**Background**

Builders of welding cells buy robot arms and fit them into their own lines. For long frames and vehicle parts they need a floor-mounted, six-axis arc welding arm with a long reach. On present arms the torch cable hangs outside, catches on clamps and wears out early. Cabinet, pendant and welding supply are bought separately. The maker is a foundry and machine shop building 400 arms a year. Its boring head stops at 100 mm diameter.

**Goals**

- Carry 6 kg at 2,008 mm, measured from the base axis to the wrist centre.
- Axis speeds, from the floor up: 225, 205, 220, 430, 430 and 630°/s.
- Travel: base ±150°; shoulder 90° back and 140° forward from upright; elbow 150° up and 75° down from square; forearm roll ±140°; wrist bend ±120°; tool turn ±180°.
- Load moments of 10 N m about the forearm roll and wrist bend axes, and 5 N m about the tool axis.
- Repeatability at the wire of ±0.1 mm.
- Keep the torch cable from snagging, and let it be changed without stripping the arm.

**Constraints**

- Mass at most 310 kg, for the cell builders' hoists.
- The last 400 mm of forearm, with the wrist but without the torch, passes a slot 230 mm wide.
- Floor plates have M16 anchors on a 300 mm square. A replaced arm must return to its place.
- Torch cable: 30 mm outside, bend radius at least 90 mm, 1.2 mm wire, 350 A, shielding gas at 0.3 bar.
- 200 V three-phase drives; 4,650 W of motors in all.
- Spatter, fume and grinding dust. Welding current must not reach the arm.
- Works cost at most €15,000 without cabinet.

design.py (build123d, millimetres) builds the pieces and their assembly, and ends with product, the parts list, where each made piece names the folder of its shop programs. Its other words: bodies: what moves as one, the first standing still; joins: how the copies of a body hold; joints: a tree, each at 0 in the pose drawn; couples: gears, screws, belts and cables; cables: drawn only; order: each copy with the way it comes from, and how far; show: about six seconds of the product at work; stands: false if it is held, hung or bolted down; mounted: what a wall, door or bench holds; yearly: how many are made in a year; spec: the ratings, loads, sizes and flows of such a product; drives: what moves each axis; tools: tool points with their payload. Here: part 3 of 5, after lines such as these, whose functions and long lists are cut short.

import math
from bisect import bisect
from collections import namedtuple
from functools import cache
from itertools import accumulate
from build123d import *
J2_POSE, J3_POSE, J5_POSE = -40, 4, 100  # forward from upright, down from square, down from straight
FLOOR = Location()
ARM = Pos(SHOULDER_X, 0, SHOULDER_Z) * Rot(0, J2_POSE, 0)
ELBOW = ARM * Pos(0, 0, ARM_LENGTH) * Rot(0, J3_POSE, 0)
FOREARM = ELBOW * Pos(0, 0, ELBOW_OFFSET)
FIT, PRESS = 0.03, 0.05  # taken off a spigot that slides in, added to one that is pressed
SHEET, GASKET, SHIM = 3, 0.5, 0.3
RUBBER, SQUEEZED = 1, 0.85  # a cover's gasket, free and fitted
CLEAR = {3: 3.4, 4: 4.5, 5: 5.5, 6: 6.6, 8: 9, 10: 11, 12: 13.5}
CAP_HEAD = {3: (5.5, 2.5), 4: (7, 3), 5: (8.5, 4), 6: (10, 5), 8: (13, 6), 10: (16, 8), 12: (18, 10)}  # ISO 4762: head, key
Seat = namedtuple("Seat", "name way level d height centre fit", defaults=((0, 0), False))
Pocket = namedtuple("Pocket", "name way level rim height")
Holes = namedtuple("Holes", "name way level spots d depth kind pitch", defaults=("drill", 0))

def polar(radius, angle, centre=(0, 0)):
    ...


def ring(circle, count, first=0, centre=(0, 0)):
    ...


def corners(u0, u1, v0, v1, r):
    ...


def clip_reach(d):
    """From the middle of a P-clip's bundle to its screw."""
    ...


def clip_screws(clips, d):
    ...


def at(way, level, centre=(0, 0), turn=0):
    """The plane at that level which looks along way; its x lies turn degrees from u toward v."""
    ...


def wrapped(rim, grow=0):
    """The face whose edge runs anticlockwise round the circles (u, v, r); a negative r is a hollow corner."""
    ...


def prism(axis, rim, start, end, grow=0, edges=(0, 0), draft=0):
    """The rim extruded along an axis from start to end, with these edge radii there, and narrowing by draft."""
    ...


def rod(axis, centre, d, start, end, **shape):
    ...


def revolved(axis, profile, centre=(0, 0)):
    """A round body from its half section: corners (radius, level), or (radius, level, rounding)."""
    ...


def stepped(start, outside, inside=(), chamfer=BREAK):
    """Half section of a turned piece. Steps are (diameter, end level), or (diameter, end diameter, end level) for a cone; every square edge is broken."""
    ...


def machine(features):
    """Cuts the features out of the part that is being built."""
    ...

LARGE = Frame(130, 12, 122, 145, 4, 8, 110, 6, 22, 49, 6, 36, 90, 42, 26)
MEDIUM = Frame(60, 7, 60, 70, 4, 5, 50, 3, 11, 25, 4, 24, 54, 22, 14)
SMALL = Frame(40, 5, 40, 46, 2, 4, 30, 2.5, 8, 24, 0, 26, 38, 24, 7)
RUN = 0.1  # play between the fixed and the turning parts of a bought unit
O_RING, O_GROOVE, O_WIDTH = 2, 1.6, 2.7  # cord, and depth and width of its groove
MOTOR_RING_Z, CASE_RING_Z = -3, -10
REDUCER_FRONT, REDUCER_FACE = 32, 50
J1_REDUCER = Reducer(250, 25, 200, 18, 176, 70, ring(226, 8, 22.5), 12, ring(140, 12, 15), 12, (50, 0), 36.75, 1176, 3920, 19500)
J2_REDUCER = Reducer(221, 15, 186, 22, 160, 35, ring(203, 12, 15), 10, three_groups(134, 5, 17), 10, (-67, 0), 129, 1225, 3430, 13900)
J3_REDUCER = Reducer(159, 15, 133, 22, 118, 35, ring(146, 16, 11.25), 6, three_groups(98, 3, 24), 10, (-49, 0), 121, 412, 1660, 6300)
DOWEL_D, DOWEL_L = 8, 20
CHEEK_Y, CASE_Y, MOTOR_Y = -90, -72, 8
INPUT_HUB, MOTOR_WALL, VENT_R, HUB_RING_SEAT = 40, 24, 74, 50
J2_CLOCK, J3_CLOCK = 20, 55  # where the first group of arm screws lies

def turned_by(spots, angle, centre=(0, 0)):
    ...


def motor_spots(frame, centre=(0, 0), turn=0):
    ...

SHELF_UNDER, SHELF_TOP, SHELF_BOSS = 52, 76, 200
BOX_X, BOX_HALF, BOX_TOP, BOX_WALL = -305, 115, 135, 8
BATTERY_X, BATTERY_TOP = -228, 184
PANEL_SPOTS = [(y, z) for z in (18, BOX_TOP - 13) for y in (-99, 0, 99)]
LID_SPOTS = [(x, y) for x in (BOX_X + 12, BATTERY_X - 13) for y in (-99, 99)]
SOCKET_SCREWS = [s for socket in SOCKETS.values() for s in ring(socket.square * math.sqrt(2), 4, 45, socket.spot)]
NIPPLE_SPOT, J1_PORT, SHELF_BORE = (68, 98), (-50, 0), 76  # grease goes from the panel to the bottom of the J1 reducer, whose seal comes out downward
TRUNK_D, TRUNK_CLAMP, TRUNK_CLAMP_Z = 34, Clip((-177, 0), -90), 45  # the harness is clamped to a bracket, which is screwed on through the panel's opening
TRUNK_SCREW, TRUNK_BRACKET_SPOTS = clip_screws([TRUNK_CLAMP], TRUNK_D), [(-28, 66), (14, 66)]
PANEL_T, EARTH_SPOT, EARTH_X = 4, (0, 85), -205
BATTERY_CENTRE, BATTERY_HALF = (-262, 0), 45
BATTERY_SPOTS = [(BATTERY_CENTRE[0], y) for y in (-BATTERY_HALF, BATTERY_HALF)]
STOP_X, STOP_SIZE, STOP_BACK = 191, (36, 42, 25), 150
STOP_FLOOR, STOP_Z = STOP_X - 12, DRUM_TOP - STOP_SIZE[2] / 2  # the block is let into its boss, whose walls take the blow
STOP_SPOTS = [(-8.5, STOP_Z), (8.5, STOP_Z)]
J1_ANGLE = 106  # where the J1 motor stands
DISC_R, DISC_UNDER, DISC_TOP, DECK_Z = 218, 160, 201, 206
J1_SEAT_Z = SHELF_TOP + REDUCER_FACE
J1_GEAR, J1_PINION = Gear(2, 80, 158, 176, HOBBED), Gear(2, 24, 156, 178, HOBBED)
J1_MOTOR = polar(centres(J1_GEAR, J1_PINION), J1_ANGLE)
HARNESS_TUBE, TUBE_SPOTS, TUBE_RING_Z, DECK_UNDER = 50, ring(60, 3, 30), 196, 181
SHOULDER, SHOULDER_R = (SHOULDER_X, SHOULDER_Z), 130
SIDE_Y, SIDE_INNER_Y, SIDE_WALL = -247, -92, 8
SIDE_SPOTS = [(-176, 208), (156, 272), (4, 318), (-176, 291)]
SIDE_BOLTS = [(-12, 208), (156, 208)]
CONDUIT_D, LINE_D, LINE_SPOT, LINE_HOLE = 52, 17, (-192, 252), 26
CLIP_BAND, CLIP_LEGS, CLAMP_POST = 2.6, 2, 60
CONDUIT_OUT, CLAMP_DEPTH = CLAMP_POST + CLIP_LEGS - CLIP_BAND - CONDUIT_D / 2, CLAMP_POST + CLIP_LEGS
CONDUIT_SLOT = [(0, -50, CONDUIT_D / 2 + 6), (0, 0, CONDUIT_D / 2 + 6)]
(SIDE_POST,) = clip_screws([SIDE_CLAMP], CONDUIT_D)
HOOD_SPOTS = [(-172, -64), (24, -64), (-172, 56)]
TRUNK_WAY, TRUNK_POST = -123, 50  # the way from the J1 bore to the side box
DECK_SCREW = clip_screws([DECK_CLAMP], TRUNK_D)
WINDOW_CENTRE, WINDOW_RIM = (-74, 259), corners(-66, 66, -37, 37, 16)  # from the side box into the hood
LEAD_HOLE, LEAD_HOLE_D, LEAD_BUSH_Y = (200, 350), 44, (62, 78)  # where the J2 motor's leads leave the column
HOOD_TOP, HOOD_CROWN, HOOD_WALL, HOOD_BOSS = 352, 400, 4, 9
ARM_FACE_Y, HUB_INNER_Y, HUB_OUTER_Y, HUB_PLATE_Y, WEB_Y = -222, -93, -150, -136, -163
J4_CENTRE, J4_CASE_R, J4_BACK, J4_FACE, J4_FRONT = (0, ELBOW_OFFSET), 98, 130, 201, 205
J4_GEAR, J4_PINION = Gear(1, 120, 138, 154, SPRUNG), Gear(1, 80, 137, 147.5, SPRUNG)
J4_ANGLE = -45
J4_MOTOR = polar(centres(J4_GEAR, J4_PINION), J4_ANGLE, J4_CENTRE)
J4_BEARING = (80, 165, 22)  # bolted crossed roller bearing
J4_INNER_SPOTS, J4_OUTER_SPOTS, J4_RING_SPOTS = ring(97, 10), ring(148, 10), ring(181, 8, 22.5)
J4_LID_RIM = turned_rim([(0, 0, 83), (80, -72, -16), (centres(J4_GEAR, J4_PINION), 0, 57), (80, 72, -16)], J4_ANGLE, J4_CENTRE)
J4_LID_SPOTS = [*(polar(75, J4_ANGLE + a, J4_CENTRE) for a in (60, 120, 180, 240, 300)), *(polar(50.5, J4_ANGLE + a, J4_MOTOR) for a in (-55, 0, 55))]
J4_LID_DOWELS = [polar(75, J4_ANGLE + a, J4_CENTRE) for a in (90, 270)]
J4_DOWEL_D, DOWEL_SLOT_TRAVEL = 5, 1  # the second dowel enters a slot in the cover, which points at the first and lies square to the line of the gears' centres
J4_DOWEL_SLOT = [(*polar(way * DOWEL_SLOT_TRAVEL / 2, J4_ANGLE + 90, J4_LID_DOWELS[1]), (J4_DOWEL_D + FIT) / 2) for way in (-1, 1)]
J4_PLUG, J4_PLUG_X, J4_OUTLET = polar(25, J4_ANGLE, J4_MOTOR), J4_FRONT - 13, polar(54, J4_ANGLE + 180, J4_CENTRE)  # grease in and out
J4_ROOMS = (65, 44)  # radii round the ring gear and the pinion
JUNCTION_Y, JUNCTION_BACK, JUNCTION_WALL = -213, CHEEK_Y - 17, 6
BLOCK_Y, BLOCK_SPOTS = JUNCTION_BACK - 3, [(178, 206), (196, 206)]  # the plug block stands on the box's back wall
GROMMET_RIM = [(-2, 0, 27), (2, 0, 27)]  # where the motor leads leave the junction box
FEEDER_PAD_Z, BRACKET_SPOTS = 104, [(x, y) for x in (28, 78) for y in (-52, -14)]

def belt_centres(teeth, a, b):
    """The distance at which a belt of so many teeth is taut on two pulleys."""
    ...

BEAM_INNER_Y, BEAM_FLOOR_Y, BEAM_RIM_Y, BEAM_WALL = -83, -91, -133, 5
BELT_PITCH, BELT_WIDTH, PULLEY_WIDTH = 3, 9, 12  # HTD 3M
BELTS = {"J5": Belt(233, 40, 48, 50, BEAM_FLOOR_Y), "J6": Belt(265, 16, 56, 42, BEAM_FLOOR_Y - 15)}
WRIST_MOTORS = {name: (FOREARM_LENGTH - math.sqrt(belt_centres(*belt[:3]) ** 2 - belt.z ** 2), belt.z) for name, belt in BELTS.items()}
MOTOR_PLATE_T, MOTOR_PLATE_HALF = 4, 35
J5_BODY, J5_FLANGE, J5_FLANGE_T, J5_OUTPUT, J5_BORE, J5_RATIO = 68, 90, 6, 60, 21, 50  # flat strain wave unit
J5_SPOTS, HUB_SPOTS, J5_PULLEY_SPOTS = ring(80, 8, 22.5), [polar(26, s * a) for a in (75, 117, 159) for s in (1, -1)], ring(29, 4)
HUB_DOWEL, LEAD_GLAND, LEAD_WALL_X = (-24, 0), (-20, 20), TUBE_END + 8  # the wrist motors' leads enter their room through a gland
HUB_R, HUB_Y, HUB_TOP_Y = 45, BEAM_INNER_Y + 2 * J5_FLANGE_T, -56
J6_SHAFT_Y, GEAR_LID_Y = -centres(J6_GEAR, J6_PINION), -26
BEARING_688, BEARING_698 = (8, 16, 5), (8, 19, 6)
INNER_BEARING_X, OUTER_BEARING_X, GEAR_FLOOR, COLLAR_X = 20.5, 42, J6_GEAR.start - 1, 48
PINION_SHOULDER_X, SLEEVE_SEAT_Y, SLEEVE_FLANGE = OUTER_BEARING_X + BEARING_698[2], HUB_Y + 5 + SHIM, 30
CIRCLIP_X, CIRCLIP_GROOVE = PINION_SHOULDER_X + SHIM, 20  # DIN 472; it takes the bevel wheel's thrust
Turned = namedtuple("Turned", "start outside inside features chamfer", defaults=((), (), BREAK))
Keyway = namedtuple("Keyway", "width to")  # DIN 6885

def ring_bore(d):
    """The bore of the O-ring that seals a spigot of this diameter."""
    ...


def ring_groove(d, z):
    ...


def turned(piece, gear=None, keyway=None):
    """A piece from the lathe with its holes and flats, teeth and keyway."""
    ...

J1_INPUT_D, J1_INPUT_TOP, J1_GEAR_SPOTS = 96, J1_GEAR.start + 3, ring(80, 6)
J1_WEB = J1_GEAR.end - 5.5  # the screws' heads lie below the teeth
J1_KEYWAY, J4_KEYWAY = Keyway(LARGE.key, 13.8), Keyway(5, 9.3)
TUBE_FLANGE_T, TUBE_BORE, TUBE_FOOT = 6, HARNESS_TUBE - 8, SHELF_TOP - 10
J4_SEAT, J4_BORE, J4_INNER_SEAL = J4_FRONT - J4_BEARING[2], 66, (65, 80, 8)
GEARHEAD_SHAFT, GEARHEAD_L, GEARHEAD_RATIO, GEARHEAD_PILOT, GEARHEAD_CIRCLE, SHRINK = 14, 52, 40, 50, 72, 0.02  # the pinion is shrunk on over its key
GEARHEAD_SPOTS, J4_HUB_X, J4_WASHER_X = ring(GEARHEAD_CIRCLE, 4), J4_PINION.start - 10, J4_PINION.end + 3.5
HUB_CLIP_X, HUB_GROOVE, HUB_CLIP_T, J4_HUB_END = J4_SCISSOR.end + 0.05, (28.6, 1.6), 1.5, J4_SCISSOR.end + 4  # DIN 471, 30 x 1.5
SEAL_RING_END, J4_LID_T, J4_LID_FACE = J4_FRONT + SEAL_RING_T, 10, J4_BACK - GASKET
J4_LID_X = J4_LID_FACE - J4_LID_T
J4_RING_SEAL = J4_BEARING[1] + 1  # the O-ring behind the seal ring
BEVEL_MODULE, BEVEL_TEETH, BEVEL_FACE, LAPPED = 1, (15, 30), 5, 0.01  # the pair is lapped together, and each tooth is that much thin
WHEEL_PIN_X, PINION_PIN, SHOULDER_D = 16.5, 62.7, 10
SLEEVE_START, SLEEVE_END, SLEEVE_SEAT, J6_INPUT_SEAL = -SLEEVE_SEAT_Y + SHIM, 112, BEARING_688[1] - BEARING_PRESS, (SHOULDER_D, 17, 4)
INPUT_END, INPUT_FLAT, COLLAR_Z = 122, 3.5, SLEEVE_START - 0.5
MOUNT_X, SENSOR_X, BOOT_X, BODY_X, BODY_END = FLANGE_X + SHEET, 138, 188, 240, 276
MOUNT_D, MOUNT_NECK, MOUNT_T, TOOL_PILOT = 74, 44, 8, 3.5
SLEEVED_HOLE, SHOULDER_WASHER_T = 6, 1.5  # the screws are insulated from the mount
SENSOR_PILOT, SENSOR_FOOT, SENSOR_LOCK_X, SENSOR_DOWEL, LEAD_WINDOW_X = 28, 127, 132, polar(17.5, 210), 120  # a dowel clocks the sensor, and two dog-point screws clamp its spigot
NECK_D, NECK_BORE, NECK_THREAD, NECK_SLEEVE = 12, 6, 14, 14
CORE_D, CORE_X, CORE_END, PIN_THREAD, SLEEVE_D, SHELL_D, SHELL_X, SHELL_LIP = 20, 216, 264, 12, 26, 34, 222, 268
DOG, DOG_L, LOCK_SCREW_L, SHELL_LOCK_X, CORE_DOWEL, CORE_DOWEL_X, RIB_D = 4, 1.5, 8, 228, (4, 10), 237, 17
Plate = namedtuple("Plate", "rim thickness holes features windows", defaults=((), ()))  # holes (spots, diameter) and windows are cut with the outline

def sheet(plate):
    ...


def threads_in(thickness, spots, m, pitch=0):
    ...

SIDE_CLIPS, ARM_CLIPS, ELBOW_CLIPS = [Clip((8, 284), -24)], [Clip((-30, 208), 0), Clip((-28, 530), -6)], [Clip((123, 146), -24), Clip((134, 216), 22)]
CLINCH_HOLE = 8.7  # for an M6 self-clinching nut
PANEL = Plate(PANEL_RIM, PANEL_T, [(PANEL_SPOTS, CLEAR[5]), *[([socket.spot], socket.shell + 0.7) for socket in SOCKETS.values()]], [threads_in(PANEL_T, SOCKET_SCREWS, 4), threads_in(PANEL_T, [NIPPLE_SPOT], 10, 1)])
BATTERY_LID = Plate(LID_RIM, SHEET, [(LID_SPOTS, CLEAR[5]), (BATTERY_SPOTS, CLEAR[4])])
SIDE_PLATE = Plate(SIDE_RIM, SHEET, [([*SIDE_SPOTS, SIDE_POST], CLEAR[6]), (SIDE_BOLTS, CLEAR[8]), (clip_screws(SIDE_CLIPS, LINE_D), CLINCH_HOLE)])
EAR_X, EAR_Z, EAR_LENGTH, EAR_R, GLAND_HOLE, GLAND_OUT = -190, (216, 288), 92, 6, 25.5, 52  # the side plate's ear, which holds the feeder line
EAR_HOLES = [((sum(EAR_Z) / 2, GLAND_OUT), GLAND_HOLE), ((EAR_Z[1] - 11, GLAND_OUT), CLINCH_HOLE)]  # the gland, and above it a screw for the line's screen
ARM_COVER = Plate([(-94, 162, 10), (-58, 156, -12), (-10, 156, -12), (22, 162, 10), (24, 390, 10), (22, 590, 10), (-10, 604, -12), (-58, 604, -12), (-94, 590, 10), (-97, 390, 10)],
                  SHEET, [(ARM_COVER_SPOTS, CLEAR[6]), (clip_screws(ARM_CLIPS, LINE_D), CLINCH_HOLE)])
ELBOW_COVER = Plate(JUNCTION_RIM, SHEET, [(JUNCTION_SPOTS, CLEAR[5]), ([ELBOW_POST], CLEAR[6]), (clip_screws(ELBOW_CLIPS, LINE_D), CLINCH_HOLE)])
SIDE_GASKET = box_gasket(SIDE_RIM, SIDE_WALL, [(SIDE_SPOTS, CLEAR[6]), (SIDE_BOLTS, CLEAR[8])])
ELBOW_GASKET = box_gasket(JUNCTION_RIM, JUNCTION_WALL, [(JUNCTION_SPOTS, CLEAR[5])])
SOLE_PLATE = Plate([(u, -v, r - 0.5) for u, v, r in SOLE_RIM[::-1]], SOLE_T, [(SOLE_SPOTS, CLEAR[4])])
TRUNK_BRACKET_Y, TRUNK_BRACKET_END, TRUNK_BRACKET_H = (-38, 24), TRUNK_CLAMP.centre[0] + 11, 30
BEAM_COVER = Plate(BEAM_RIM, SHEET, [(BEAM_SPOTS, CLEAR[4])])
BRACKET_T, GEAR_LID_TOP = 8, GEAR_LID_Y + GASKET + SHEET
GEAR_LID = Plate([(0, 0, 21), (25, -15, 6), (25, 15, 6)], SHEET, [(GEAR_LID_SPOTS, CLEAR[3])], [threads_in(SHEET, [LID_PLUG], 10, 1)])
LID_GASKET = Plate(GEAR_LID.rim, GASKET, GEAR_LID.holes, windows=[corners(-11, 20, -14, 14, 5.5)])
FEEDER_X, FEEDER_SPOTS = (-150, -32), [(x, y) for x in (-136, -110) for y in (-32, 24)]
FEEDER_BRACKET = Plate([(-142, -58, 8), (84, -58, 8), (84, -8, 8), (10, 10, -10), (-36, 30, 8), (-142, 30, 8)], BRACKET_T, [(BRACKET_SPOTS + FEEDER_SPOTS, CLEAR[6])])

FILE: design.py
MOTOR_PLATE = Plate(corners(-24, 24, -MOTOR_PLATE_HALF - 6, MOTOR_PLATE_HALF + 6, 7), MOTOR_PLATE_T, [([(0, 0)], SMALL.pilot + 0.3)],
                    [threads_in(MOTOR_PLATE_T, motor_spots(SMALL), 4)])
SLOT_TRAVEL = 4  # for tensioning a belt
J4_LID = Plate(J4_LID_RIM, J4_LID_T, [([J4_CENTRE], J4_BORE - 3), ([J4_MOTOR], GEARHEAD_PILOT - 3)], [
    Seat("seal tube seat", "+Z", 0, J4_BORE, J4_LID_T, J4_CENTRE, True), Seat("gearhead seat", "+Z", 0, GEARHEAD_PILOT, J4_LID_T, J4_MOTOR, True),
    Holes("screws", "+Z", J4_LID_T, J4_LID_SPOTS, CLEAR[5], J4_LID_T), Holes("dowel", "+Z", J4_LID_T, J4_LID_DOWELS[:1], J4_DOWEL_D, J4_LID_T, "ream"), Pocket("dowel slot", "+Z", 0, J4_DOWEL_SLOT, J4_LID_T),
    threads_in(J4_LID_T, turned_by(GEARHEAD_SPOTS, 0, J4_MOTOR), 5), threads_in(J4_LID_T, [J4_OUTLET], 10, 1)])
J4_GASKET = Plate(J4_LID_RIM, GASKET, [(J4_LID_SPOTS + J4_LID_DOWELS, CLEAR[5])], windows=[[(*J4_CENTRE, J4_ROOMS[0]), (*J4_MOTOR, J4_ROOMS[1])]])


def make_connector_panel():
    return sheet(PANEL)


def make_sole_plate():
    return sheet(SOLE_PLATE)

def make_trunk_bracket():
    outer = 2 * SHEET
    with BuildPart() as bracket:
        with BuildSketch(Plane.XZ.offset(-TRUNK_BRACKET_Y[0])):
            with BuildLine():
                Polyline((EARTH_X + SHEET, SHEET), (TRUNK_BRACKET_END, SHEET), (TRUNK_BRACKET_END, 0), (EARTH_X + SHEET, 0))
                RadiusArc((EARTH_X + SHEET, 0), (EARTH_X - SHEET, outer), outer)
                Polyline((EARTH_X - SHEET, outer), (EARTH_X - SHEET, TRUNK_BRACKET_H), (EARTH_X, TRUNK_BRACKET_H), (EARTH_X, outer))
                RadiusArc((EARTH_X, outer), (EARTH_X + SHEET, SHEET), -SHEET)
            make_face()
        extrude(amount=TRUNK_BRACKET_Y[0] - TRUNK_BRACKET_Y[1])
        fillet(bracket.edges().filter_by(Axis.X).group_by(Axis.Z)[-1] + bracket.edges().filter_by(Axis.Z).group_by(Axis.X)[-1], 4)
        machine([Holes("clinch nut", "+Z", SHEET, TRUNK_SCREW, CLINCH_HOLE, SHEET), Holes("screws", "+X", EARTH_X, [(y, z - TRUNK_CLAMP_Z) for y, z in TRUNK_BRACKET_SPOTS], CLEAR[6], SHEET)])
    return bracket.solid()


def make_side_gasket():
    return sheet(SIDE_GASKET)


def make_elbow_gasket():
    return sheet(ELBOW_GASKET)


def make_battery_lid():
    return sheet(BATTERY_LID)


def make_side_plate():
    low, high = EAR_Z
    bend_z = SHEET + EAR_R
    with BuildPart() as plate:
        add(sheet(SIDE_PLATE))
        with BuildSketch(Plane.XZ.offset(-low)):
            with BuildLine():
                Polyline((EAR_X, SHEET), (EAR_X + 8, SHEET), (EAR_X + 8, 0), (EAR_X, 0))
                RadiusArc((EAR_X, 0), (EAR_X - bend_z, bend_z), bend_z)
                Polyline((EAR_X - bend_z, bend_z), (EAR_X - bend_z, EAR_LENGTH), (EAR_X - EAR_R, EAR_LENGTH), (EAR_X - EAR_R, bend_z))
                RadiusArc((EAR_X - EAR_R, bend_z), (EAR_X, SHEET), -EAR_R)
            make_face()
        extrude(amount=low - high)
        fillet(plate.edges().filter_by(Axis.X).group_by(Axis.Z)[-1], 6)
        add([rod("X", spot, d, EAR_X - bend_z - 1, EAR_X) for spot, d in EAR_HOLES], mode=Mode.SUBTRACT)
    return plate.solid()


def make_arm_cover():
    return sheet(ARM_COVER)


def make_elbow_cover():
    return sheet(ELBOW_COVER)


def make_beam_cover():
    return sheet(BEAM_COVER)


def make_gear_lid():
    return sheet(GEAR_LID)


def make_feeder_bracket():
    return sheet(FEEDER_BRACKET)


def make_j4_gear_cover():
    return sheet(J4_LID)


def make_j4_gasket():
    return sheet(J4_GASKET)


def make_lid_gasket():
    return sheet(LID_GASKET)


def make_motor_plate():
    with BuildPart() as plate:
        add(sheet(MOTOR_PLATE))
        with BuildSketch():
            with Locations((0, -MOTOR_PLATE_HALF), (0, MOTOR_PLATE_HALF)):
                SlotCenterToCenter(SLOT_TRAVEL, CLEAR[5])
        extrude(amount=MOTOR_PLATE_T, mode=Mode.SUBTRACT)
    return plate.solid()


# ---------------------------------------------------------------- bought motors
def motor_levels(motor):
    """Where stator, brake and encoder end."""
    return list(accumulate((motor.stator_l, motor.frame.brake_l, motor.frame.encoder_l)))


def motor_shell(frame, start, end):
    with BuildPart() as shell:
        with BuildSketch(Plane.XY.offset(start)) as outline:
            Rectangle(frame.body, frame.body)
            chamfer(outline.vertices(), frame.body * (0.1 if frame is SMALL else 0.16))
            with Locations(*motor_spots(frame)):
                Circle(CAP_HEAD[frame.screw][0] / 2 + frame.screw / 4, mode=Mode.SUBTRACT)
        extrude(amount=end - start)
    return shell.solid()


def socket_spots(motor):
    """The faces of the power socket and of the encoder socket."""
    frame, (stator, brake, end) = motor.frame, motor_levels(motor)
    return (frame.body / 2 + 0.8 * frame.socket, 0, (stator + brake) / 2), (frame.encoder / 2 + 0.6 * frame.socket, 0, (brake + end) / 2)


def make_motor_stator(motor):
    frame = motor.frame
    with BuildPart() as stator:
        add(prism("Z", corners(-frame.flange / 2, frame.flange / 2, -frame.flange / 2, frame.flange / 2, frame.flange / 10), 0, frame.flange_t))
        add(motor_shell(frame, frame.flange_t, motor.stator_l))
        add(rod("Z", (0, 0), frame.pilot - FIT, -frame.pilot_h, 0))
        add(rod("Z", (0, 0), frame.shaft + 3 + RUN, -frame.pilot_h, motor.stator_l), mode=Mode.SUBTRACT)
        add(rod("Z", (0, 0), 0.56 * frame.body + 1, frame.flange_t + 4, motor.stator_l), mode=Mode.SUBTRACT)
        machine([Holes("screws", "+Z", frame.flange_t, motor_spots(frame), CLEAR[frame.screw], frame.flange_t)])
        if frame is LARGE:
            add(ring_groove(frame.pilot, MOTOR_RING_Z), mode=Mode.SUBTRACT)
    return stator.solid()


def shaft_thread(frame):
    return Holes("end thread", "-Z", -frame.shaft_l, [(0, 0)], 6, 18, "tap")


def make_motor_rotor(motor):
    frame, (stator, brake, _) = motor.frame, motor_levels(motor)
    journal, shoulder = frame.shaft + 3, -frame.pilot_h - 1
    with BuildPart() as rotor:  # shaft, magnets, brake disc and code disc
        add(revolved("Z", stepped(-frame.shaft_l, [(frame.shaft - FIT, shoulder), (journal, frame.flange_t + 4 + RUN), (0.56 * frame.body, stator - RUN), (journal, stator + 10),
                                                   (0.7 * frame.body, stator + 13), (journal, brake + 6), (0.7 * frame.encoder, brake + 7)], chamfer=0.3)))
        if frame.key:
            with BuildSketch(Plane.YZ.offset(frame.shaft / 2 - frame.key * 0.6)):
                with Locations((0, (shoulder - frame.shaft_l) / 2)):
                    SlotOverall(frame.shaft_l + shoulder - 6, frame.key - FIT, rotation=90)
            extrude(amount=frame.key)
        else:
            with Locations((frame.shaft / 2 - 0.5, 0, shoulder - 0.5)):
                Box(2, frame.shaft, frame.shaft_l, align=(Align.MIN, Align.CENTER, Align.MAX), mode=Mode.SUBTRACT)
        if frame is LARGE:
            machine([shaft_thread(frame)])
    return rotor.solid()


def make_motor_brake(motor):
    frame, (stator, end, _), (x, _, z) = motor.frame, motor_levels(motor), socket_spots(motor)[0]
    with BuildPart() as brake:
        add(motor_shell(frame, stator, end))
        add(rod("X", (0, z), frame.socket, 0, x))
        add(rod("Z", (0, 0), frame.shaft + 3 + RUN, stator, end), mode=Mode.SUBTRACT)
        add(rod("Z", (0, 0), 0.7 * frame.body + 2, stator + 9.8, stator + 13.2), mode=Mode.SUBTRACT)
    return brake.solid()


def make_motor_encoder(motor):
    frame, (_, start, end), (x, _, z) = motor.frame, motor_levels(motor), socket_spots(motor)[1]
    half = frame.encoder / 2
    with BuildPart() as encoder:
        if frame is LARGE:
            add(prism("Z", corners(-half, half, -half, half, half / 4), start, end, edges=(0, half / 8)))
        else:  # round, so that a key reaches the flange's screws
            add(rod("Z", (0, 0), frame.encoder, start, end, edges=(0, half / 8)))
        add(rod("X", (0, z), 0.75 * frame.socket, 0, x))
        add(rod("Z", (0, 0), 0.84 * frame.encoder, start, end - 4), mode=Mode.SUBTRACT)
        add(rod("Z", (0, 0), 0.9 * frame.encoder, start + 9, start + 10.6))  # its circuit board
        add(prism("Z", corners(-5, 5, -5, 5, 0.5), start + 10.6, start + 13))
        add(rod("Z", (0, 0), 4, start + 9, start + 13), mode=Mode.SUBTRACT)
    return encoder.solid()


# ---------------------------------------------------------------- bought reducers
def make_reducer_case(reducer):
    r, waist = reducer.carrier / 2 + RUN / 2, reducer.carrier / 2 - 10 + RUN / 2
    with BuildPart() as case:  # the pin ring between the two main bearings
        add(revolved("Z", stepped(-reducer.back, [(reducer.body - FIT, 0), (reducer.flange, reducer.flange_t), (reducer.body, REDUCER_FRONT)], [(2 * r, -4), (2 * waist, 18), (2 * r, REDUCER_FRONT)])))
        add(ring_groove(reducer.body, CASE_RING_Z), mode=Mode.SUBTRACT)
        machine([Holes("screws", "+Z", reducer.flange_t, reducer.case_spots, CLEAR[reducer.case_screw], reducer.flange_t)])
    return case.solid()


def carrier_holes(reducer):
    return [Holes("screws", "+Z", REDUCER_FACE, reducer.carrier_spots, reducer.carrier_screw, 2 * reducer.carrier_screw, "tap"),
            Holes("dowel", "+Z", REDUCER_FACE, [reducer.dowel], DOWEL_D, DOWEL_L / 2, "ream"),
            *[Holes("grease port", "+Z", REDUCER_FACE, [J1_PORT], 10, 10, "tap", 1)] * (reducer is J1_REDUCER)]


J1_SEAL, J1_INPUT_END = (HARNESS_TUBE, 72, 8), 16


def make_reducer_carrier(reducer):
    bore = [(reducer.bore + RUN, REDUCER_FACE)]
    if reducer is J1_REDUCER:
        bore = [(reducer.bore + RUN, 4 - RUN), (reducer.bore + 8 + RUN, J1_INPUT_END + RUN), (HARNESS_TUBE + 3, REDUCER_FACE - J1_SEAL[2]), (J1_SEAL[1], REDUCER_FACE)]
    with BuildPart() as carrier:
        add(revolved("Z", stepped(-reducer.back, [(reducer.carrier - FIT, -4 - RUN), (reducer.carrier - 20, 18 + RUN), (reducer.carrier - FIT, REDUCER_FACE)], bore)))
        machine(carrier_holes(reducer))
    return carrier.solid()


J1_INPUT_HOLES = [Holes("gear screws", "+Z", J1_INPUT_TOP, J1_GEAR_SPOTS, 5, 12, "through tap")]


def make_j1_reducer_input():
    return turned(Turned(J1_SEAT_Z - J1_INPUT_END, [(J1_REDUCER.bore + 8, J1_SEAT_Z - 4), (J1_REDUCER.bore, J1_INPUT_TOP - 12), (J1_INPUT_D - FIT, J1_INPUT_TOP)], [(HARNESS_TUBE + 3, J1_INPUT_TOP)], J1_INPUT_HOLES))


INPUT_SCREW_Z = LARGE.shaft_l + 10


def make_input_gear():
    """Lies on the motor's shaft: z = 0 is the motor's flange."""
    tip_z = CASE_Y - 28 - MOTOR_Y
    with BuildPart() as gear:
        add(revolved("Z", stepped(tip_z, [(J2_REDUCER.bore - 1, tip_z + 14), (26, -LARGE.shaft_l - 5), (INPUT_HUB, -LARGE.pilot_h - 1)],
                                  [(12, -INPUT_SCREW_Z), (CLEAR[6], -LARGE.shaft_l), (LARGE.shaft, -LARGE.pilot_h - 1)])))
        with Locations((J1_KEYWAY.to / 2, 0, -LARGE.shaft_l)):
            Box(J1_KEYWAY.to, J1_KEYWAY.width, LARGE.shaft_l, align=(Align.CENTER, Align.CENTER, Align.MIN), mode=Mode.SUBTRACT)
    return gear.solid()


GEARHEAD_X, GEARHEAD_BACK, GEARHEAD_FLANGE_T = J4_LID_X, J4_LID_X - GEARHEAD_L, 7
GEARHEAD_HOLES = [Holes("motor screws", "-Z", GEARHEAD_BACK, motor_spots(MEDIUM), 5, 10, "through tap")]
GEARHEAD_END = [Holes("end thread", "+Z", J4_WASHER_X - 1, [(0, 0)], 5, 12, "tap")]


def make_gearhead_case():
    with BuildPart() as case:
        add(revolved("Z", stepped(GEARHEAD_BACK + 10, [(56, GEARHEAD_X - GEARHEAD_FLANGE_T), (82, GEARHEAD_X), (GEARHEAD_PILOT - FIT, GEARHEAD_X + 5)])))
        add(prism("Z", corners(-30, 30, -30, 30, 6), GEARHEAD_BACK, GEARHEAD_BACK + 10))
        add(revolved("Z", stepped(GEARHEAD_BACK, [(MEDIUM.pilot, GEARHEAD_BACK + 3.5), (24, GEARHEAD_BACK + 30), (44, GEARHEAD_X - 6), (20 + RUN, GEARHEAD_X + 5)], chamfer=0.01)), mode=Mode.SUBTRACT)
        machine(GEARHEAD_HOLES + [Holes("screws", "+Z", GEARHEAD_X, GEARHEAD_SPOTS, CLEAR[5], GEARHEAD_FLANGE_T)])
    return case.solid()


def make_gearhead_input():
    return turned(Turned(GEARHEAD_BACK + 4, [(24 - RUN, GEARHEAD_BACK + 29.5)], [(MEDIUM.shaft, GEARHEAD_BACK + 29.5)]), keyway=Keyway(MEDIUM.key, 7.3))


def make_gearhead_output():
    with BuildPart() as output:
        add(revolved("Z", stepped(GEARHEAD_BACK + 30 + RUN, [(43, GEARHEAD_X - 6 - RUN), (20, J4_HUB_X), (GEARHEAD_SHAFT + SHRINK, GEARHEAD_END[0].level)])))
        with BuildSketch(Plane.YZ.offset(4)):
            with Locations((0, (J4_HUB_X + J4_WASHER_X - 1) / 2)):
                SlotOverall(20, J4_KEYWAY.width - FIT, rotation=90)
        extrude(amount=5)
        machine(GEARHEAD_END)
    return output.solid()


# The J5 unit: z counts toward the cover from the robot's middle plane.
J5_SEAT, J5_END, J5_INPUT_D = -BEAM_INNER_Y, -BEAM_INNER_Y + 15, 36
PULLEY_PILOT = 1.5
J5_INPUT_END = -BELTS["J5"].seat_y + 10 + PULLEY_PILOT
J5_OUTPUT_HOLES = [Holes("hub screws", "-Z", -HUB_Y, HUB_SPOTS, 4, 8, "tap"), Holes("hub dowel", "-Z", -HUB_Y, [HUB_DOWEL], 4, 6, "ream")]
J5_INPUT_HOLES = [Holes("pulley screws", "+Z", J5_INPUT_END, J5_PULLEY_SPOTS, 3, 8, "tap")]


def make_j5_reducer_case():
    return turned(Turned(J5_SEAT - J5_FLANGE_T, [(J5_FLANGE, J5_SEAT), (J5_BODY - FIT, J5_END)], [(J5_OUTPUT + RUN, J5_SEAT + 2), (J5_INPUT_D + RUN, J5_END)],
                         [Holes("screws", "+Z", J5_SEAT, J5_SPOTS, CLEAR[3], J5_FLANGE_T)]))


def make_j5_reducer_output():
    return turned(Turned(-HUB_Y, [(J5_OUTPUT - FIT, J5_SEAT + 2 - RUN)], [(J5_BORE, J5_SEAT + 2 - RUN)], J5_OUTPUT_HOLES))


def make_j5_reducer_input():
    return turned(Turned(J5_SEAT + 2 + RUN, [(J5_INPUT_D, J5_INPUT_END)], [(J5_BORE, J5_INPUT_END)], J5_INPUT_HOLES))


# ---------------------------------------------------------------- bought belts, pulleys and bevel gears
BELT_LAND, BELT_BACK, BELT_TOOTH = 0.38, 0.8, [(-0.9, 0), (-0.45, 1.1), (0.45, 1.1), (0.9, 0)]


def pitch_radius(teeth):
    return teeth * BELT_PITCH / (2 * math.pi)


def belt_point(belt, s, out):
    """The point s along the loop, clockwise from the top of the motor's pulley, and out beyond the pitch line."""
    r1, r2, c = pitch_radius(belt.motor_teeth), pitch_radius(belt.driven_teeth), belt_centres(*belt[:3])
    a = math.asin((r1 - r2) / c)
    run, wrap = c * math.cos(a), r2 * (math.pi - 2 * a)
    if s < run:
        return (r1 + out) * math.sin(a) + s * math.cos(a), (r1 + out) * math.cos(a) - s * math.sin(a)
    if s < run + wrap:
        return polar(r2 + out, 90 - math.degrees(a + (s - run) / r2), (c, 0))
    if s < 2 * run + wrap:
        return c + (r2 + out) * math.sin(a) - (s - run - wrap) * math.cos(a), -(r2 + out) * math.cos(a) - (s - run - wrap) * math.sin(a)
    return polar(r1 + out, math.degrees(a - (s - 2 * run - wrap) / r1) - 90)


def belt_slope(belt):
    return -math.degrees(math.asin(belt.z / belt_centres(*belt[:3])))


def groove_angles(belt):
    """Where a tooth of the belt lies on the motor's pulley and on the driven one."""
    c = belt_centres(*belt[:3])
    x1, y1 = belt_point(belt, (belt.teeth - 3.5) * BELT_PITCH, 0)
    x2, y2 = belt_point(belt, (round(c / BELT_PITCH) + 8.5) * BELT_PITCH, 0)
    return [math.degrees(math.atan2(y, x)) + belt_slope(belt) for x, y in ((x1, y1), (x2 - c, y2))]


def make_belt(belt):
    inside = [belt_point(belt, (k + 0.5) * BELT_PITCH + s, -BELT_LAND - depth) for k in range(belt.teeth) for s, depth in BELT_TOOTH]
    back = wrapped([(0, 0, pitch_radius(belt.motor_teeth)), (belt_centres(*belt[:3]), 0, pitch_radius(belt.driven_teeth))], BELT_BACK)
    with BuildPart() as loop:
        extrude(Face(back.outer_wire(), [Wire.make_polygon(inside)]), amount=BELT_WIDTH, dir=(0, 0, 1))
    return loop.solid()


def pulley_rim(teeth, groove):
    r = pitch_radius(teeth) - BELT_LAND - 0.02
    flank = [(r, -1), (r - 1.28, -0.6), (r - 1.28, 0.6), (r, 1)]
    with BuildPart() as rim:
        with BuildSketch(Plane.XY.offset(1)):
            Polygon(*[polar(radius, groove + 360 * k / teeth + math.degrees(s / r)) for k in range(teeth) for radius, s in flank], align=None)
        extrude(amount=PULLEY_WIDTH - 2)
        add([rod("Z", (0, 0), 2 * r + 4, z, z + 1) for z in (0, PULLEY_WIDTH - 1)])
    return rim.solid()


PULLEY_HUB, PULLEY_HUB_L = 16, 5.5
SET_SCREW = [Holes("set screw", "+X", PULLEY_HUB / 2, [(0, -PULLEY_HUB_L / 2)], 3, 5, "through tap")]


def make_motor_pulley(belt):
    with BuildPart() as pulley:
        add(pulley_rim(belt.motor_teeth, groove_angles(belt)[0]))
        add(rod("Z", (0, 0), PULLEY_HUB, -PULLEY_HUB_L, 0))
        add(rod("Z", (0, 0), SMALL.shaft, -PULLEY_HUB_L, PULLEY_WIDTH), mode=Mode.SUBTRACT)
        machine(SET_SCREW)
    return pulley.solid()


def make_j5_pulley():
    with BuildPart() as pulley:
        add(pulley_rim(BELTS["J5"].driven_teeth, groove_angles(BELTS["J5"])[1]))
        add([rod("Z", (0, 0), J5_BORE + 1, 0, PULLEY_WIDTH), rod("Z", (0, 0), J5_INPUT_D + FIT, 0, PULLEY_PILOT)], mode=Mode.SUBTRACT)
        machine([Holes("screws", "+Z", PULLEY_WIDTH, J5_PULLEY_SPOTS, CLEAR[3], PULLEY_WIDTH), Holes("counterbores", "+Z", PULLEY_WIDTH, J5_PULLEY_SPOTS, 6, 4.5, "flat")])
    return pulley.solid()


J6_PULLEY_Z = -BELTS["J6"].seat_y + 10
J6_WASHER_Z, END_WASHER_T = INPUT_END + 1, 2  # the end screw has 1 mm of draw to clamp pulley, bearings and spacer


def make_j6_pulley():
    nose = SLEEVE_END - J6_PULLEY_Z
    with BuildPart() as pulley:
        add(pulley_rim(BELTS["J6"].driven_teeth, groove_angles(BELTS["J6"])[1] + J5_POSE))
        add(rod("Z", (0, 0), 10.5, nose, 0))
        add(rod("Z", (0, 0), 14, J6_WASHER_Z - J6_PULLEY_Z, PULLEY_WIDTH), mode=Mode.SUBTRACT)
        add(rod("Z", (0, 0), BEARING_688[0] + FIT, nose, PULLEY_WIDTH).cut(prism("Z", corners(INPUT_FLAT + FIT, 8, -5, 5, 0.5), 0, PULLEY_WIDTH)), mode=Mode.SUBTRACT)
    return pulley.solid()


def bevel_gear(teeth, mate, first_gap, bore, hub, hub_end, pin, pin_z):
    """The apex is the origin, and the gear lies above it."""
    m, cone = BEVEL_MODULE, math.atan2(teeth, mate)
    reach = m * math.hypot(teeth, mate) / 2
    spot = lambda out, scale=1: (scale * (reach * math.sin(cone) + out * math.cos(cone)), scale * (reach * math.cos(cone) - out * math.sin(cone)))
    inner, pitch = 1 - BEVEL_FACE / reach, reach * math.tan(cone)
    base = pitch * math.cos(math.radians(20))
    involute = lambda r: math.tan(math.acos(min(base / r, 1))) - math.acos(min(base / r, 1))
    flank = [(out, (pitch + out) * ((math.pi / 2 * m + LAPPED) / (2 * pitch) - involute(pitch) + involute(pitch + out))) for out in (-1.25 * m, -0.5 * m, 0.2 * m, 1.2 * m)]
    gap = [Wire.make_polygon([(spot(out, scale)[0], side * half * scale, spot(out, scale)[1]) for side in (1, -1) for out, half in flank[::side]]) for scale in (inner - 0.02, 1.02)]
    heel, toe = spot(-2.2 * m), spot(-1.6 * m, inner)
    with BuildPart() as gear:
        add(revolved("Z", [(bore / 2, toe[1]), toe, spot(0.9 * m, inner), spot(0.9 * m), heel, (hub / 2, heel[1]), (hub / 2, hub_end), (bore / 2, hub_end)]))
        add([Rot(0, 0, 360 * (k + first_gap) / teeth) * Solid.make_loft(gap, True) for k in range(teeth)], mode=Mode.SUBTRACT)
        add(rod("X", (0, pin_z), pin, -hub, hub), mode=Mode.SUBTRACT)
    return gear.solid()


def make_bevel_pinion():
    return bevel_gear(*BEVEL_TEETH, 0.5, 6 + FIT, 10.5, COLLAR_Z + J6_SHAFT_Y, 2 + PRESS, PINION_PIN + J6_SHAFT_Y)


def make_bevel_wheel():
    with BuildPart() as wheel:
        add(bevel_gear(*BEVEL_TEETH[::-1], 0, BEARING_688[0] + FIT, 16, INNER_BEARING_X, 3 + PRESS, WHEEL_PIN_X))
        add(Pos(0, 0, INNER_BEARING_X - 0.5) * make_washer(SHOULDER_D, 20, 1), mode=Mode.SUBTRACT)  # it bears on the inner ring only
    return wheel.solid()


# ---------------------------------------------------------------- bought bearings, seals and fasteners
def race(size):
    """The diameter at which a bearing's rings meet."""
    return size[0] + (size[1] - size[0]) * (0.32 if size[1] < 30 else 0.48)


def make_inner_ring(size, holes=()):
    return turned(Turned(0, [(race(size), size[2])], [(size[0], size[2])], holes, 0.2))


def make_outer_ring(size, holes=()):
    shield = (race(size) + size[1]) / 2 if size[1] < 30 else race(size) + 8
    return turned(Turned(0, [(size[1], size[2])], [(shield, 0.3), (race(size) + RUN, size[2] - 0.3), (shield, size[2])], holes, 0.1))


J4_INNER_HOLES = [Holes("screws", "+Z", J4_BEARING[2], J4_INNER_SPOTS, CLEAR[5], J4_BEARING[2])]
J4_OUTER_HOLES = [Holes("screws", "+Z", J4_BEARING[2], J4_OUTER_SPOTS, CLEAR[5], J4_BEARING[2]), Holes("counterbores", "+Z", J4_BEARING[2], J4_OUTER_SPOTS, 9.5, 5.4, "flat")]


def make_lip_seal(size):
    """DIN 3760 A: the air side lies on z = 0."""
    r, room, width = size[0] / 2, (size[1] - size[0]) / 2, size[2]
    outline = [(0.93, 0), (1, 0.1), (1, 0.9), (0.93, 1), (0.76, 1), (0.72, 0.28), (0.34, 0.28), (0.36, 0.9), (0.2, 0.95), (0, 0.76), (0, 0.7), (0.16, 0.28), (0.18, 0)]
    return revolved("Z", [(r + a * room, b * width) for a, b in outline])


O_RINGS = {"J1 case": ring_bore(J1_REDUCER.body), "J2 case": ring_bore(J2_REDUCER.body), "J3 case": ring_bore(J3_REDUCER.body),
           "Motor": ring_bore(LARGE.pilot), "Tube": ring_bore(HARNESS_TUBE), "Hub": HUB_RING_SEAT - 2 * O_RING,
           "J4 ring": J4_RING_SEAL, "Sleeve": ring_bore(SLEEVE_FLANGE)}  # inside diameters


def make_o_ring(bore):
    with BuildPart() as seal:
        Torus((bore + O_RING) / 2, O_RING / 2)
    return seal.solid()


def key_socket(across, top, depth):
    with BuildPart() as socket:
        with BuildSketch(Plane.XY.offset(top)):
            RegularPolygon(across / 2, 6, major_radius=False)
        extrude(amount=-depth)
    return socket.solid()


@cache
def make_screw(m, length):
    head, key = CAP_HEAD[m]
    with BuildPart() as screw:
        add(revolved("Z", [(0, -length), (0.4 * m, -length), (m / 2, 0.1 * m - length), (m / 2, 0), (head / 2, 0), (head / 2, 0.9 * m), (head / 2 - 0.1 * m, m), (0, m)]))
        add(key_socket(key, m, 0.55 * m), mode=Mode.SUBTRACT)
    return screw.solid()


def make_button_screw():
    """ISO 7380, M4 x 8."""
    with BuildPart() as screw:
        add(revolved("Z", [(0, -8), (1.6, -8), (2, -7.6), (2, 0), (3.8, 0), (3.8, 2.2, 1.9), (0, 2.2)]))
        add(key_socket(2.5, 2.2, 1.3), mode=Mode.SUBTRACT)
    return screw.solid()


def make_set_screw():
    with BuildPart() as screw:
        add(rod("Z", (0, 0), 3, -4, 0))
        add(key_socket(1.5, 0, 2), mode=Mode.SUBTRACT)
    return screw.solid()


def make_lock_screw():
    """Its shoulder is z = 0, and its dog points to -z."""
    with BuildPart() as screw:
        add(revolved("Z", stepped(-DOG_L, [(DOG - FIT, 0), (6, LOCK_SCREW_L - DOG_L)], chamfer=0.3)))
        add(key_socket(3, LOCK_SCREW_L - DOG_L, 3), mode=Mode.SUBTRACT)
    return screw.solid()


def make_nut(m, across, height):
    with BuildPart() as nut:
        add(key_socket(across, height, height))
        Hole(m / 2)
    return nut.solid()


def make_clinch_nut():
    return revolved("Z", stepped(-0.9, [(CLINCH_HOLE, 0), (11, 4)], [(6, 4)], 0.1))


def make_shoulder_washer():
    return revolved("Z", stepped(0.2 - MOUNT_T - SHEET, [(SLEEVED_HOLE - 0.2, 0), (9, SHOULDER_WASHER_T)], [(4.2, SHOULDER_WASHER_T)], 0.1))


CIRCLIP_GAP, CIRCLIP_LUG, CIRCLIP_BACK = 5, 4.1, 2.2  # DIN 472, 19 x 1


def make_circlip():
    r = CIRCLIP_GROOVE / 2
    lugs = [polar(r - CIRCLIP_LUG / 2, side * 35 - 90) for side in (1, -1)]
    with BuildPart() as clip:
        with BuildSketch():
            Circle(r + 1)
            with Locations((0, -0.2 * CIRCLIP_BACK)):
                Circle(r - 0.8 * CIRCLIP_BACK, mode=Mode.SUBTRACT)
            with Locations(*lugs):
                Circle(CIRCLIP_LUG / 2 + 0.05)
                Circle(1, mode=Mode.SUBTRACT)
            Circle(r, mode=Mode.INTERSECT)
            Rectangle(CIRCLIP_GAP, 2 * r, align=(Align.CENTER, Align.MAX), mode=Mode.SUBTRACT)
        extrude(amount=1)
    return clip.solid()


def make_shaft_circlip():
    r, back, lug = HUB_GROOVE[0] / 2, 3.5, 5
    with BuildPart() as clip:
        with BuildSketch():
            with Locations((0, 0.2 * back)):
                Circle(r + 0.8 * back)
            with Locations(*[polar(r + lug / 2, side * 14 - 90) for side in (1, -1)]):
                Circle(lug / 2 + 0.05)
                Circle(1, mode=Mode.SUBTRACT)
            Circle(r, mode=Mode.SUBTRACT)
            Rectangle(CIRCLIP_GAP, 4 * r, align=(Align.CENTER, Align.MAX), mode=Mode.SUBTRACT)
        extrude(amount=HUB_CLIP_T)
    return clip.solid()


def make_washer(bore, d, thickness):
    return revolved("Z", [(bore / 2, 0), (d / 2, 0), (d / 2, thickness), (bore / 2, thickness)])


def make_pin(d, length):
    return revolved("Z", stepped(0, [(d, length)], chamfer=d / 10))


POST_STUD = 12


def post_hole(m, length):
    return [Holes("thread", "+Z", length, [(0, 0)], m, 14, "tap")]


def make_post(m, across, length):
    with BuildPart() as post:
        add(key_socket(across, length, length))
        add(rod("Z", (0, 0), m, -POST_STUD, 0))
        machine(post_hole(m, length))
    return post.solid()


HOSE_D, FITTING_L, NIPPLE_TAIL = 6, 17, 18


def make_hose_fitting():
    with BuildPart() as fitting:
        add(revolved("Z", stepped(-8, [(10, 0), (13, FITTING_L)], [(3, FITTING_L)])))
        add(key_socket(4, FITTING_L, 8), mode=Mode.SUBTRACT)
    return fitting.solid()


def make_grease_nipple():
    with BuildPart() as nipple:  # DIN 71412 A
        add(revolved("Z", stepped(-NIPPLE_TAIL, [(8, -6), (10, 0), (8, 4.5, 8), (4.5, 6.5, 10), (6.5, 4, 13)], chamfer=0.3)))
        add(key_socket(13, 4, 4))
        Hole(1)
    return nipple.solid()


def make_grease_plug():
    with BuildPart() as plug:
        add(revolved("Z", stepped(-8, [(10, 0), (14, 3)])))
        add(key_socket(5, 3, 5), mode=Mode.SUBTRACT)
    return plug.solid()


def make_lifting_eye():
    with BuildPart() as eye:
        add(revolved("Z", [(0, -20.5), (6, -20.5), (6, 0), (15, 0), (15, 4), (10, 10), (0, 10)]))
        with Locations(Plane.XZ * Pos(0, 26.5, 0)):
            Torus(21, 6)
    return eye.solid()


def make_stop_pad():
    return revolved("Z", [(0, -11), (4, -11), (4, 0), (20, 0), (19, 15, 4), (0, 15)])


def make_p_clip(d):
    """The bundle runs along y above x = 0, the screw is at +x."""
    r = d / 2 + CLIP_BAND
    with BuildPart() as clip:
        add(rod("Y", (0, r), 2 * r, -7.5, 7.5))
        add(prism("Z", corners(-2, clip_reach(d) + 7.5, -7.4, 7.4, 3), 0, CLIP_LEGS))
        add(rod("Y", (0, r), d, -8, 8), mode=Mode.SUBTRACT)
        add(rod("Z", (clip_reach(d), 0), 6.4, 0, CLIP_LEGS), mode=Mode.SUBTRACT)
    return clip.solid()


# ---------------------------------------------------------------- bought electrics and torch parts
SOCKET_FLANGE_T, SOCKET_TAIL, TERMINAL_T = 4, 22, 1.6


def make_base_socket(socket):
    half, bore = socket.flange / 2, socket.shell - 6
    with BuildPart() as shell:
        add(prism("Z", corners(-half, half, -half, half, 4), 0, SOCKET_FLANGE_T))
        add(rod("Z", (0, 0), socket.shell, -SOCKET_TAIL, 26))
        add(rod("Z", (0, 0), bore, 10, 26), mode=Mode.SUBTRACT)
        add([rod("Z", spot, d, 10, 22) for d, circle, count in socket.pins for spot in ring(circle, count)])
        add(prism("Z", corners(-2, 2, bore / 2 - 2, bore / 2 + 1, 0.5), 10, 25))  # its key
        machine([Holes("screws", "+Z", SOCKET_FLANGE_T, ring(socket.square * math.sqrt(2), 4, 45), CLEAR[4], SOCKET_FLANGE_T)])
    return shell.solid()


BATTERY_HOLES = [Holes("screws", "+Z", 0, [(0, -BATTERY_HALF), (0, BATTERY_HALF)], 4, 9, "tap")]
# The harness runs unbroken from the base sockets. Each lead has a diameter and a lane in the bundle (to the right, up)
Lead = namedtuple("Lead", "socket d lane")
LEADS = {name: Lead(socket, *lead) for socket, leads in (
    ("Power", {"J1 power": (11, (8.5, 7)), "J2 power": (11, (10.5, -4)), "J3 power": (10, (-1.5, -11.5)), "J4 power": (7, (-1, -2.5)), "wrist power": (8, (-1, 5.5)), "earth": (4, (-7, -4))}),
    ("Signal", {"J1 signal": (6, (1, 13)), "J2 signal": (6, (7, -12)), "J3 signal": (6, (-9.5, -10)), "J4 signal": (6, (-12.5, -4.5)), "wrist signal": (7, (-6, 11.5))}),
    ("Feeder", {"feeder": (10, (-10, 3.5))})) for name, lead in leads.items()}
# The wrist's two leads end in keyed plugs, which face the elbow's cover. Their shells hold 12 poles each, at 4.5 and 3 pitch
Plug = namedtuple("Plug", "spot d length")
BLOCK_RIM, BLOCK_T, BLOCK_TAIL = corners(169, 205, 168, 244, 3), 28, 12

PLUGS = {"wrist power": Plug((187, 227), 26, 30), "wrist signal": Plug((187, 185), 20, 26)}
WRIST_SLEEVE_D = 12  # the four leads of the wrist motors lie in one shielded, spatter-proof sleeve
WRIST_TAIL = (-128, 192)
BUSH_HOLES = {"J2 power": polar(9, 90, LEAD_HOLE), "J2 signal": polar(11, -90, LEAD_HOLE)}
ENTRY_HOLES = {"J3 power": ((9, -14), 10), "J3 signal": ((15, 0), 6), "J4 power": ((-9, -15), 7), "J4 signal": ((-15, 0), 6), "wrist": ((-1, 13), WRIST_SLEEVE_D)}


def make_battery_pack():
    with BuildPart() as pack:
        add(prism("Z", corners(-20, 20, -BATTERY_HALF - 9, BATTERY_HALF + 9, 3), -14, 0))
        add([rod("Y", (x, -16), 14.5, y, y + 50) for x in (-9, 9) for y in (-51, 1)])
        machine(BATTERY_HOLES)
    return pack.solid()


def make_elbow_plug_block():
    face, back = BLOCK_Y - BLOCK_T, BLOCK_RIM[0][0] - BLOCK_RIM[0][2]
    with BuildPart() as block:
        add(prism("Y", BLOCK_RIM, BLOCK_Y, face))
        add([rod("Y", plug.spot, plug.d, face, face - plug.length, edges=(0, 3)) for plug in PLUGS.values()])
        add(rod("X", WRIST_TAIL, WRIST_SLEEVE_D + 6, back, back - BLOCK_TAIL))
        machine([Holes("screws", "-Y", face, BLOCK_SPOTS, CLEAR[4], BLOCK_T)])
    return block.solid()


def grommet(rim, wall, lip, openings):
    """It lines a hole in a wall, with a lip outside and a barb inside."""
    with BuildPart() as rubber:
        add(prism("Z", rim, -wall, 0))
        add(prism("Z", rim, 0, lip, grow=3, edges=(0, 1.5)))
        add(prism("Z", rim, -wall, -wall - 2.5, grow=2, draft=30))
        add(openings, mode=Mode.SUBTRACT)
    return rubber.solid()


def make_grommet():
    return grommet(GROMMET_RIM, JUNCTION_WALL, 2.5, [rod("Z", spot, d, -20, 20) for spot, d in ENTRY_HOLES.values()])


def make_conduit_grommet(wall, lean):
    with BuildPart() as rubber:
        add(grommet(CONDUIT_SLOT, wall, 2.5, [Rot(0, -lean, 0) * rod("Z", (0, 0), CONDUIT_D, -40, 40)]))
        split(bisect_by=Plane.XZ.offset(CONDUIT_OUT - SQUEEZED), keep=Keep.BOTTOM)
    return rubber.solid()


def make_line_grommet():
    return grommet([(0, 0, LINE_HOLE / 2)], SIDE_WALL, 2.5, [rod("Z", (0, 0), LINE_D, -20, 20)])


def make_window_grommet():
    return grommet(WINDOW_RIM, SIDE_WALL, 7, [prism("Z", WINDOW_RIM, -20, 20, grow=-2)])


def make_lead_bush():
    with BuildPart() as bush:
        add(rod("Y", LEAD_HOLE, LEAD_HOLE_D + 1, *LEAD_BUSH_Y, edges=(2, 2)))
        add([rod("Y", spot, LEADS[name].d, *LEAD_BUSH_Y) for name, spot in BUSH_HOLES.items()], mode=Mode.SUBTRACT)
    return bush.solid()


GLAND_THREAD, GLAND_L = 10, 24


def make_cable_gland(m, across, d):
    with BuildPart() as gland:
        add(revolved("Z", [(0, -GLAND_THREAD), (m / 2, -GLAND_THREAD), (m / 2, 0), (across / 2 - 1, 0), (across / 2 - 1, GLAND_L, across / 5), (0, GLAND_L)]))
        add([key_socket(across, 4, 4), key_socket(across, 17, 8)])
        Hole(d / 2)
    return gland.solid()


FEEDER_Z = FEEDER_PAD_Z + BRACKET_T
FEEDER_HOLES = [Holes("screws", "-Z", FEEDER_Z, FEEDER_SPOTS, 6, 14, "tap")]
FEEDER_LID_Y, FEEDER_NOSE = -50, -8
FEEDER_INLET = (FEEDER_X[1], 14, 140)  # in its front wall


def make_wire_feeder():
    with BuildPart() as feeder:
        add(prism("Y", corners(*FEEDER_X, FEEDER_Z, 246, 8), FEEDER_LID_Y + 8, 36, edges=(3, 3)))
        add(prism("Y", corners(FEEDER_X[0] + 8, FEEDER_X[1] - 6, 166, 243, 10), FEEDER_LID_Y, 0, edges=(4, 0)))  # lid over the rolls
        add(rod("Y", (-96, 190), 76, 30, 118, edges=(0, 6)))  # its motor
        add(rod("X", J4_CENTRE, 38, FEEDER_X[1] - 5, FEEDER_NOSE))
        add(rod("X", J4_CENTRE, 18, FEEDER_X[0] - 20, FEEDER_X[0] + 5))
        add([rod("X", (y, 146), d, FEEDER_X[0] - 12, FEEDER_X[0] + 5) for y, d in ((-16, 26), (18, 9))])  # welding socket and gas nipple
        add(rod("Z", (-126, -16), 20, 240, 266, edges=(0, 3)))  # roll pressure knob
        add(rod("X", J4_CENTRE, 4, FEEDER_X[0] - 20, FEEDER_NOSE), mode=Mode.SUBTRACT)
        machine(FEEDER_HOLES)
    return feeder.solid()


SENSOR_BOX, SENSOR_BORE, SENSOR_PLUG = (-56, 146, 204), 22, -44
SENSOR_HOLES = [*[Holes("dog", way, SENSOR_PILOT / 2, [(0, SENSOR_LOCK_X)], DOG, DOG_L + 0.2) for way in ("+X", "+Y")], Holes("dowel", "-Z", SENSOR_X, [SENSOR_DOWEL], 4, 6, "ream")]
BOOT_HOLES = [Holes("shell screw", "+X", 24, [(0, SHELL_LOCK_X)], 6, 8, "through tap")]
PIN_X = CORE_X - 24


def make_shock_sensor():
    with BuildPart() as sensor:
        add(revolved("Z", stepped(SENSOR_FOOT, [(SENSOR_PILOT - FIT, SENSOR_X), (46, SENSOR_X + 6), (54, BOOT_X)], [(SENSOR_BORE, BOOT_X)], 0.6)))
        add(prism("Z", corners(-15, 15, SENSOR_BOX[0], -32, 5), *SENSOR_BOX[1:], edges=(3, 3)))  # switch box
        add(prism("Z", corners(-11, 11, -36, -20, 2), SENSOR_BOX[1] + 6, BOOT_X - 6))
        add(rod("Z", (0, SENSOR_PLUG), 14, SENSOR_BOX[2], SENSOR_BOX[2] + 12))
        add(rod("Z", (0, SENSOR_PLUG), 9, SENSOR_BOX[1] - 4, SENSOR_BOX[1]))  # its lead's plug
        machine(SENSOR_HOLES)
    return sensor.solid()


def make_sensor_boot():
    with BuildPart() as boot:
        add(revolved("Z", stepped(BOOT_X, [(58, BOOT_X + 16), (50, BOOT_X + 22), (52, BOOT_X + 30), (52, 44, BODY_X - 8), (46, BODY_X)], [(SHELL_D - 3, SHELL_X), (SHELL_D, BODY_X)], 1)))
        machine(BOOT_HOLES)
    return boot.solid()


def make_power_pin():
    with BuildPart() as pin:
        add(revolved("Z", stepped(PIN_X, [(19, PIN_X + 12), (16, CORE_X), (PIN_THREAD, CORE_X + 12)])))
        add(key_socket(17, CORE_X, 12))
        add(rod("Z", (0, 0), NECK_BORE, PIN_X, CORE_X + 12), mode=Mode.SUBTRACT)
    return pin.solid()


def make_contact_tip():
    return revolved("Z", stepped(28, [(6, 36), (8, 66), (8, 5, 75)], [(1.4, 75)], 0.3))


# ---------------------------------------------------------------- where things go
def put(frame, way, level=0, centre=(0, 0), turn=0):
    return frame * at(way, level, centre, turn).location


def put_clip(frame, way, level, clip):
    return put(frame, way, level, *clip)


J1_PINION_TURN, J4_PINION_TURN = J1_ANGLE + 180 + 180 / J1_PINION.teeth, J4_ANGLE + 180 + 180 / J4_PINION.teeth
MOTOR_AT = {  # frame, the way that its back points, level of its flange, centre, and the way that its sockets point
    "J1": (FLOOR, "+Z", DECK_Z, J1_MOTOR, -90), "J2": (FLOOR, "+Y", MOTOR_Y, SHOULDER, -90), "J3": (ELBOW, "+Y", MOTOR_Y, (0, 0), 180),
    "J4": (ELBOW, "-X", GEARHEAD_BACK, J4_MOTOR, 90),
    **{name: (FOREARM, "+Y", belt.seat_y, WRIST_MOTORS[name], -90) for name, belt in BELTS.items()}}
MOTOR_PLACE = {name: put(*place) for name, place in MOTOR_AT.items()}
ROTOR_PLACE = {name: put(*place[:4], J1_PINION_TURN if name == "J1" else 0) for name, place in MOTOR_AT.items()}
PULLEY_Y = {name: belt.seat_y - 10 for name, belt in BELTS.items()}
SET_SCREW_X = SMALL.shaft / 2 - 0.5 + 4
GLAND_SPOT, EAR_SCREW = [(SIDE_Y - out, z) for (z, out), _ in EAR_HOLES]

Screws = namedtuple("Screws", "body frame way level spots m length")
SCREWS = {
    "Carrier screw": Screws("base", FLOOR, "-Z", SHELF_UNDER, J1_REDUCER.carrier_spots, 12, 45),
    "Panel screw": Screws("base", FLOOR, "-X", BOX_X - PANEL_T, PANEL_SPOTS, 5, 12),
    "Socket screw": Screws("base", FLOOR, "-X", BOX_X - PANEL_T - SOCKET_FLANGE_T, SOCKET_SCREWS, 4, 8),
    "Earth screw": Screws("base", FLOOR, "-X", EARTH_X - TERMINAL_T, [EARTH_SPOT], 6, 10),
    "Lid screw": Screws("base", FLOOR, "+Z", BATTERY_TOP + SHEET, LID_SPOTS, 5, 12),
    "Battery screw": Screws("base", FLOOR, "+Z", BATTERY_TOP + SHEET, BATTERY_SPOTS, 4, 10),
    "Stop screw": Screws("base", FLOOR, "+X", STOP_FLOOR + STOP_SIZE[1], STOP_SPOTS, 10, 60),
    "Trunk clamp screw": Screws("base", FLOOR, "-Z", TRUNK_CLAMP_Z - CLIP_LEGS, TRUNK_SCREW, 6, 10),
    "Trunk bracket screw": Screws("base", FLOOR, "-X", EARTH_X - SHEET, TRUNK_BRACKET_SPOTS, 6, 12),
    "J1 case screw": Screws("turret", FLOOR, "-Z", J1_SEAT_Z - J1_REDUCER.flange_t, turned_by(J1_REDUCER.case_spots, J1_ANGLE), 12, 45),
    "Deck clamp screw": Screws("turret", FLOOR, "+Z", DECK_Z + TRUNK_POST + CLIP_LEGS, DECK_SCREW, 6, 12),
    "Harness tube screw": Screws("turret", FLOOR, "+Z", DECK_Z + TUBE_FLANGE_T, TUBE_SPOTS, 4, 12),
    "J1 motor screw": Screws("turret", FLOOR, "+Z", DECK_Z + LARGE.flange_t, motor_spots(LARGE, J1_MOTOR), 8, 25),
    "Hood screw": Screws("turret", FLOOR, "+Z", HOOD_TOP, HOOD_SPOTS, 8, 16),
    "J2 case screw": Screws("turret", FLOOR, "-Y", CASE_Y - J2_REDUCER.flange_t, turned_by(J2_REDUCER.case_spots, 0, SHOULDER), 10, 30),
    "J2 motor screw": Screws("turret", FLOOR, "+Y", MOTOR_Y + LARGE.flange_t, motor_spots(LARGE, SHOULDER), 8, 25),
    "Side plate screw": Screws("turret", FLOOR, "-Y", SIDE_Y - SHEET, SIDE_SPOTS, 6, 16),
    "Side plate bolt": Screws("turret", FLOOR, "-Y", SIDE_Y - SHEET, SIDE_BOLTS, 8, 16),
    "Side clip screw": Screws("turret", FLOOR, "-Y", SIDE_Y - SHEET - CLIP_LEGS, clip_screws(SIDE_CLIPS, LINE_D), 6, 10),
    "Side clamp screw": Screws("turret", FLOOR, "-Y", SIDE_Y - SHEET, [SIDE_POST], 6, 12),
    "Ear screw": Screws("turret", FLOOR, "+X", EAR_X - EAR_R, [EAR_SCREW], 6, 8),
    "J1 gear screw": Screws("J1 input", FLOOR, "+Z", J1_WEB, turned_by(J1_GEAR_SPOTS, J1_ANGLE), 5, 20),
    "J1 pinion screw": Screws("J1 rotor", FLOOR, "-Z", J1_PINION.start - 2.5, [J1_MOTOR], 6, 16),
    "J2 input screw": Screws("J2 rotor", FLOOR, "-Y", MOTOR_Y - INPUT_SCREW_Z, [SHOULDER], 6, 25),
    "J2 arm screw": Screws("lower arm", ARM, "-Y", HUB_PLATE_Y, turned_by(J2_REDUCER.carrier_spots, J2_CLOCK), 10, 30),
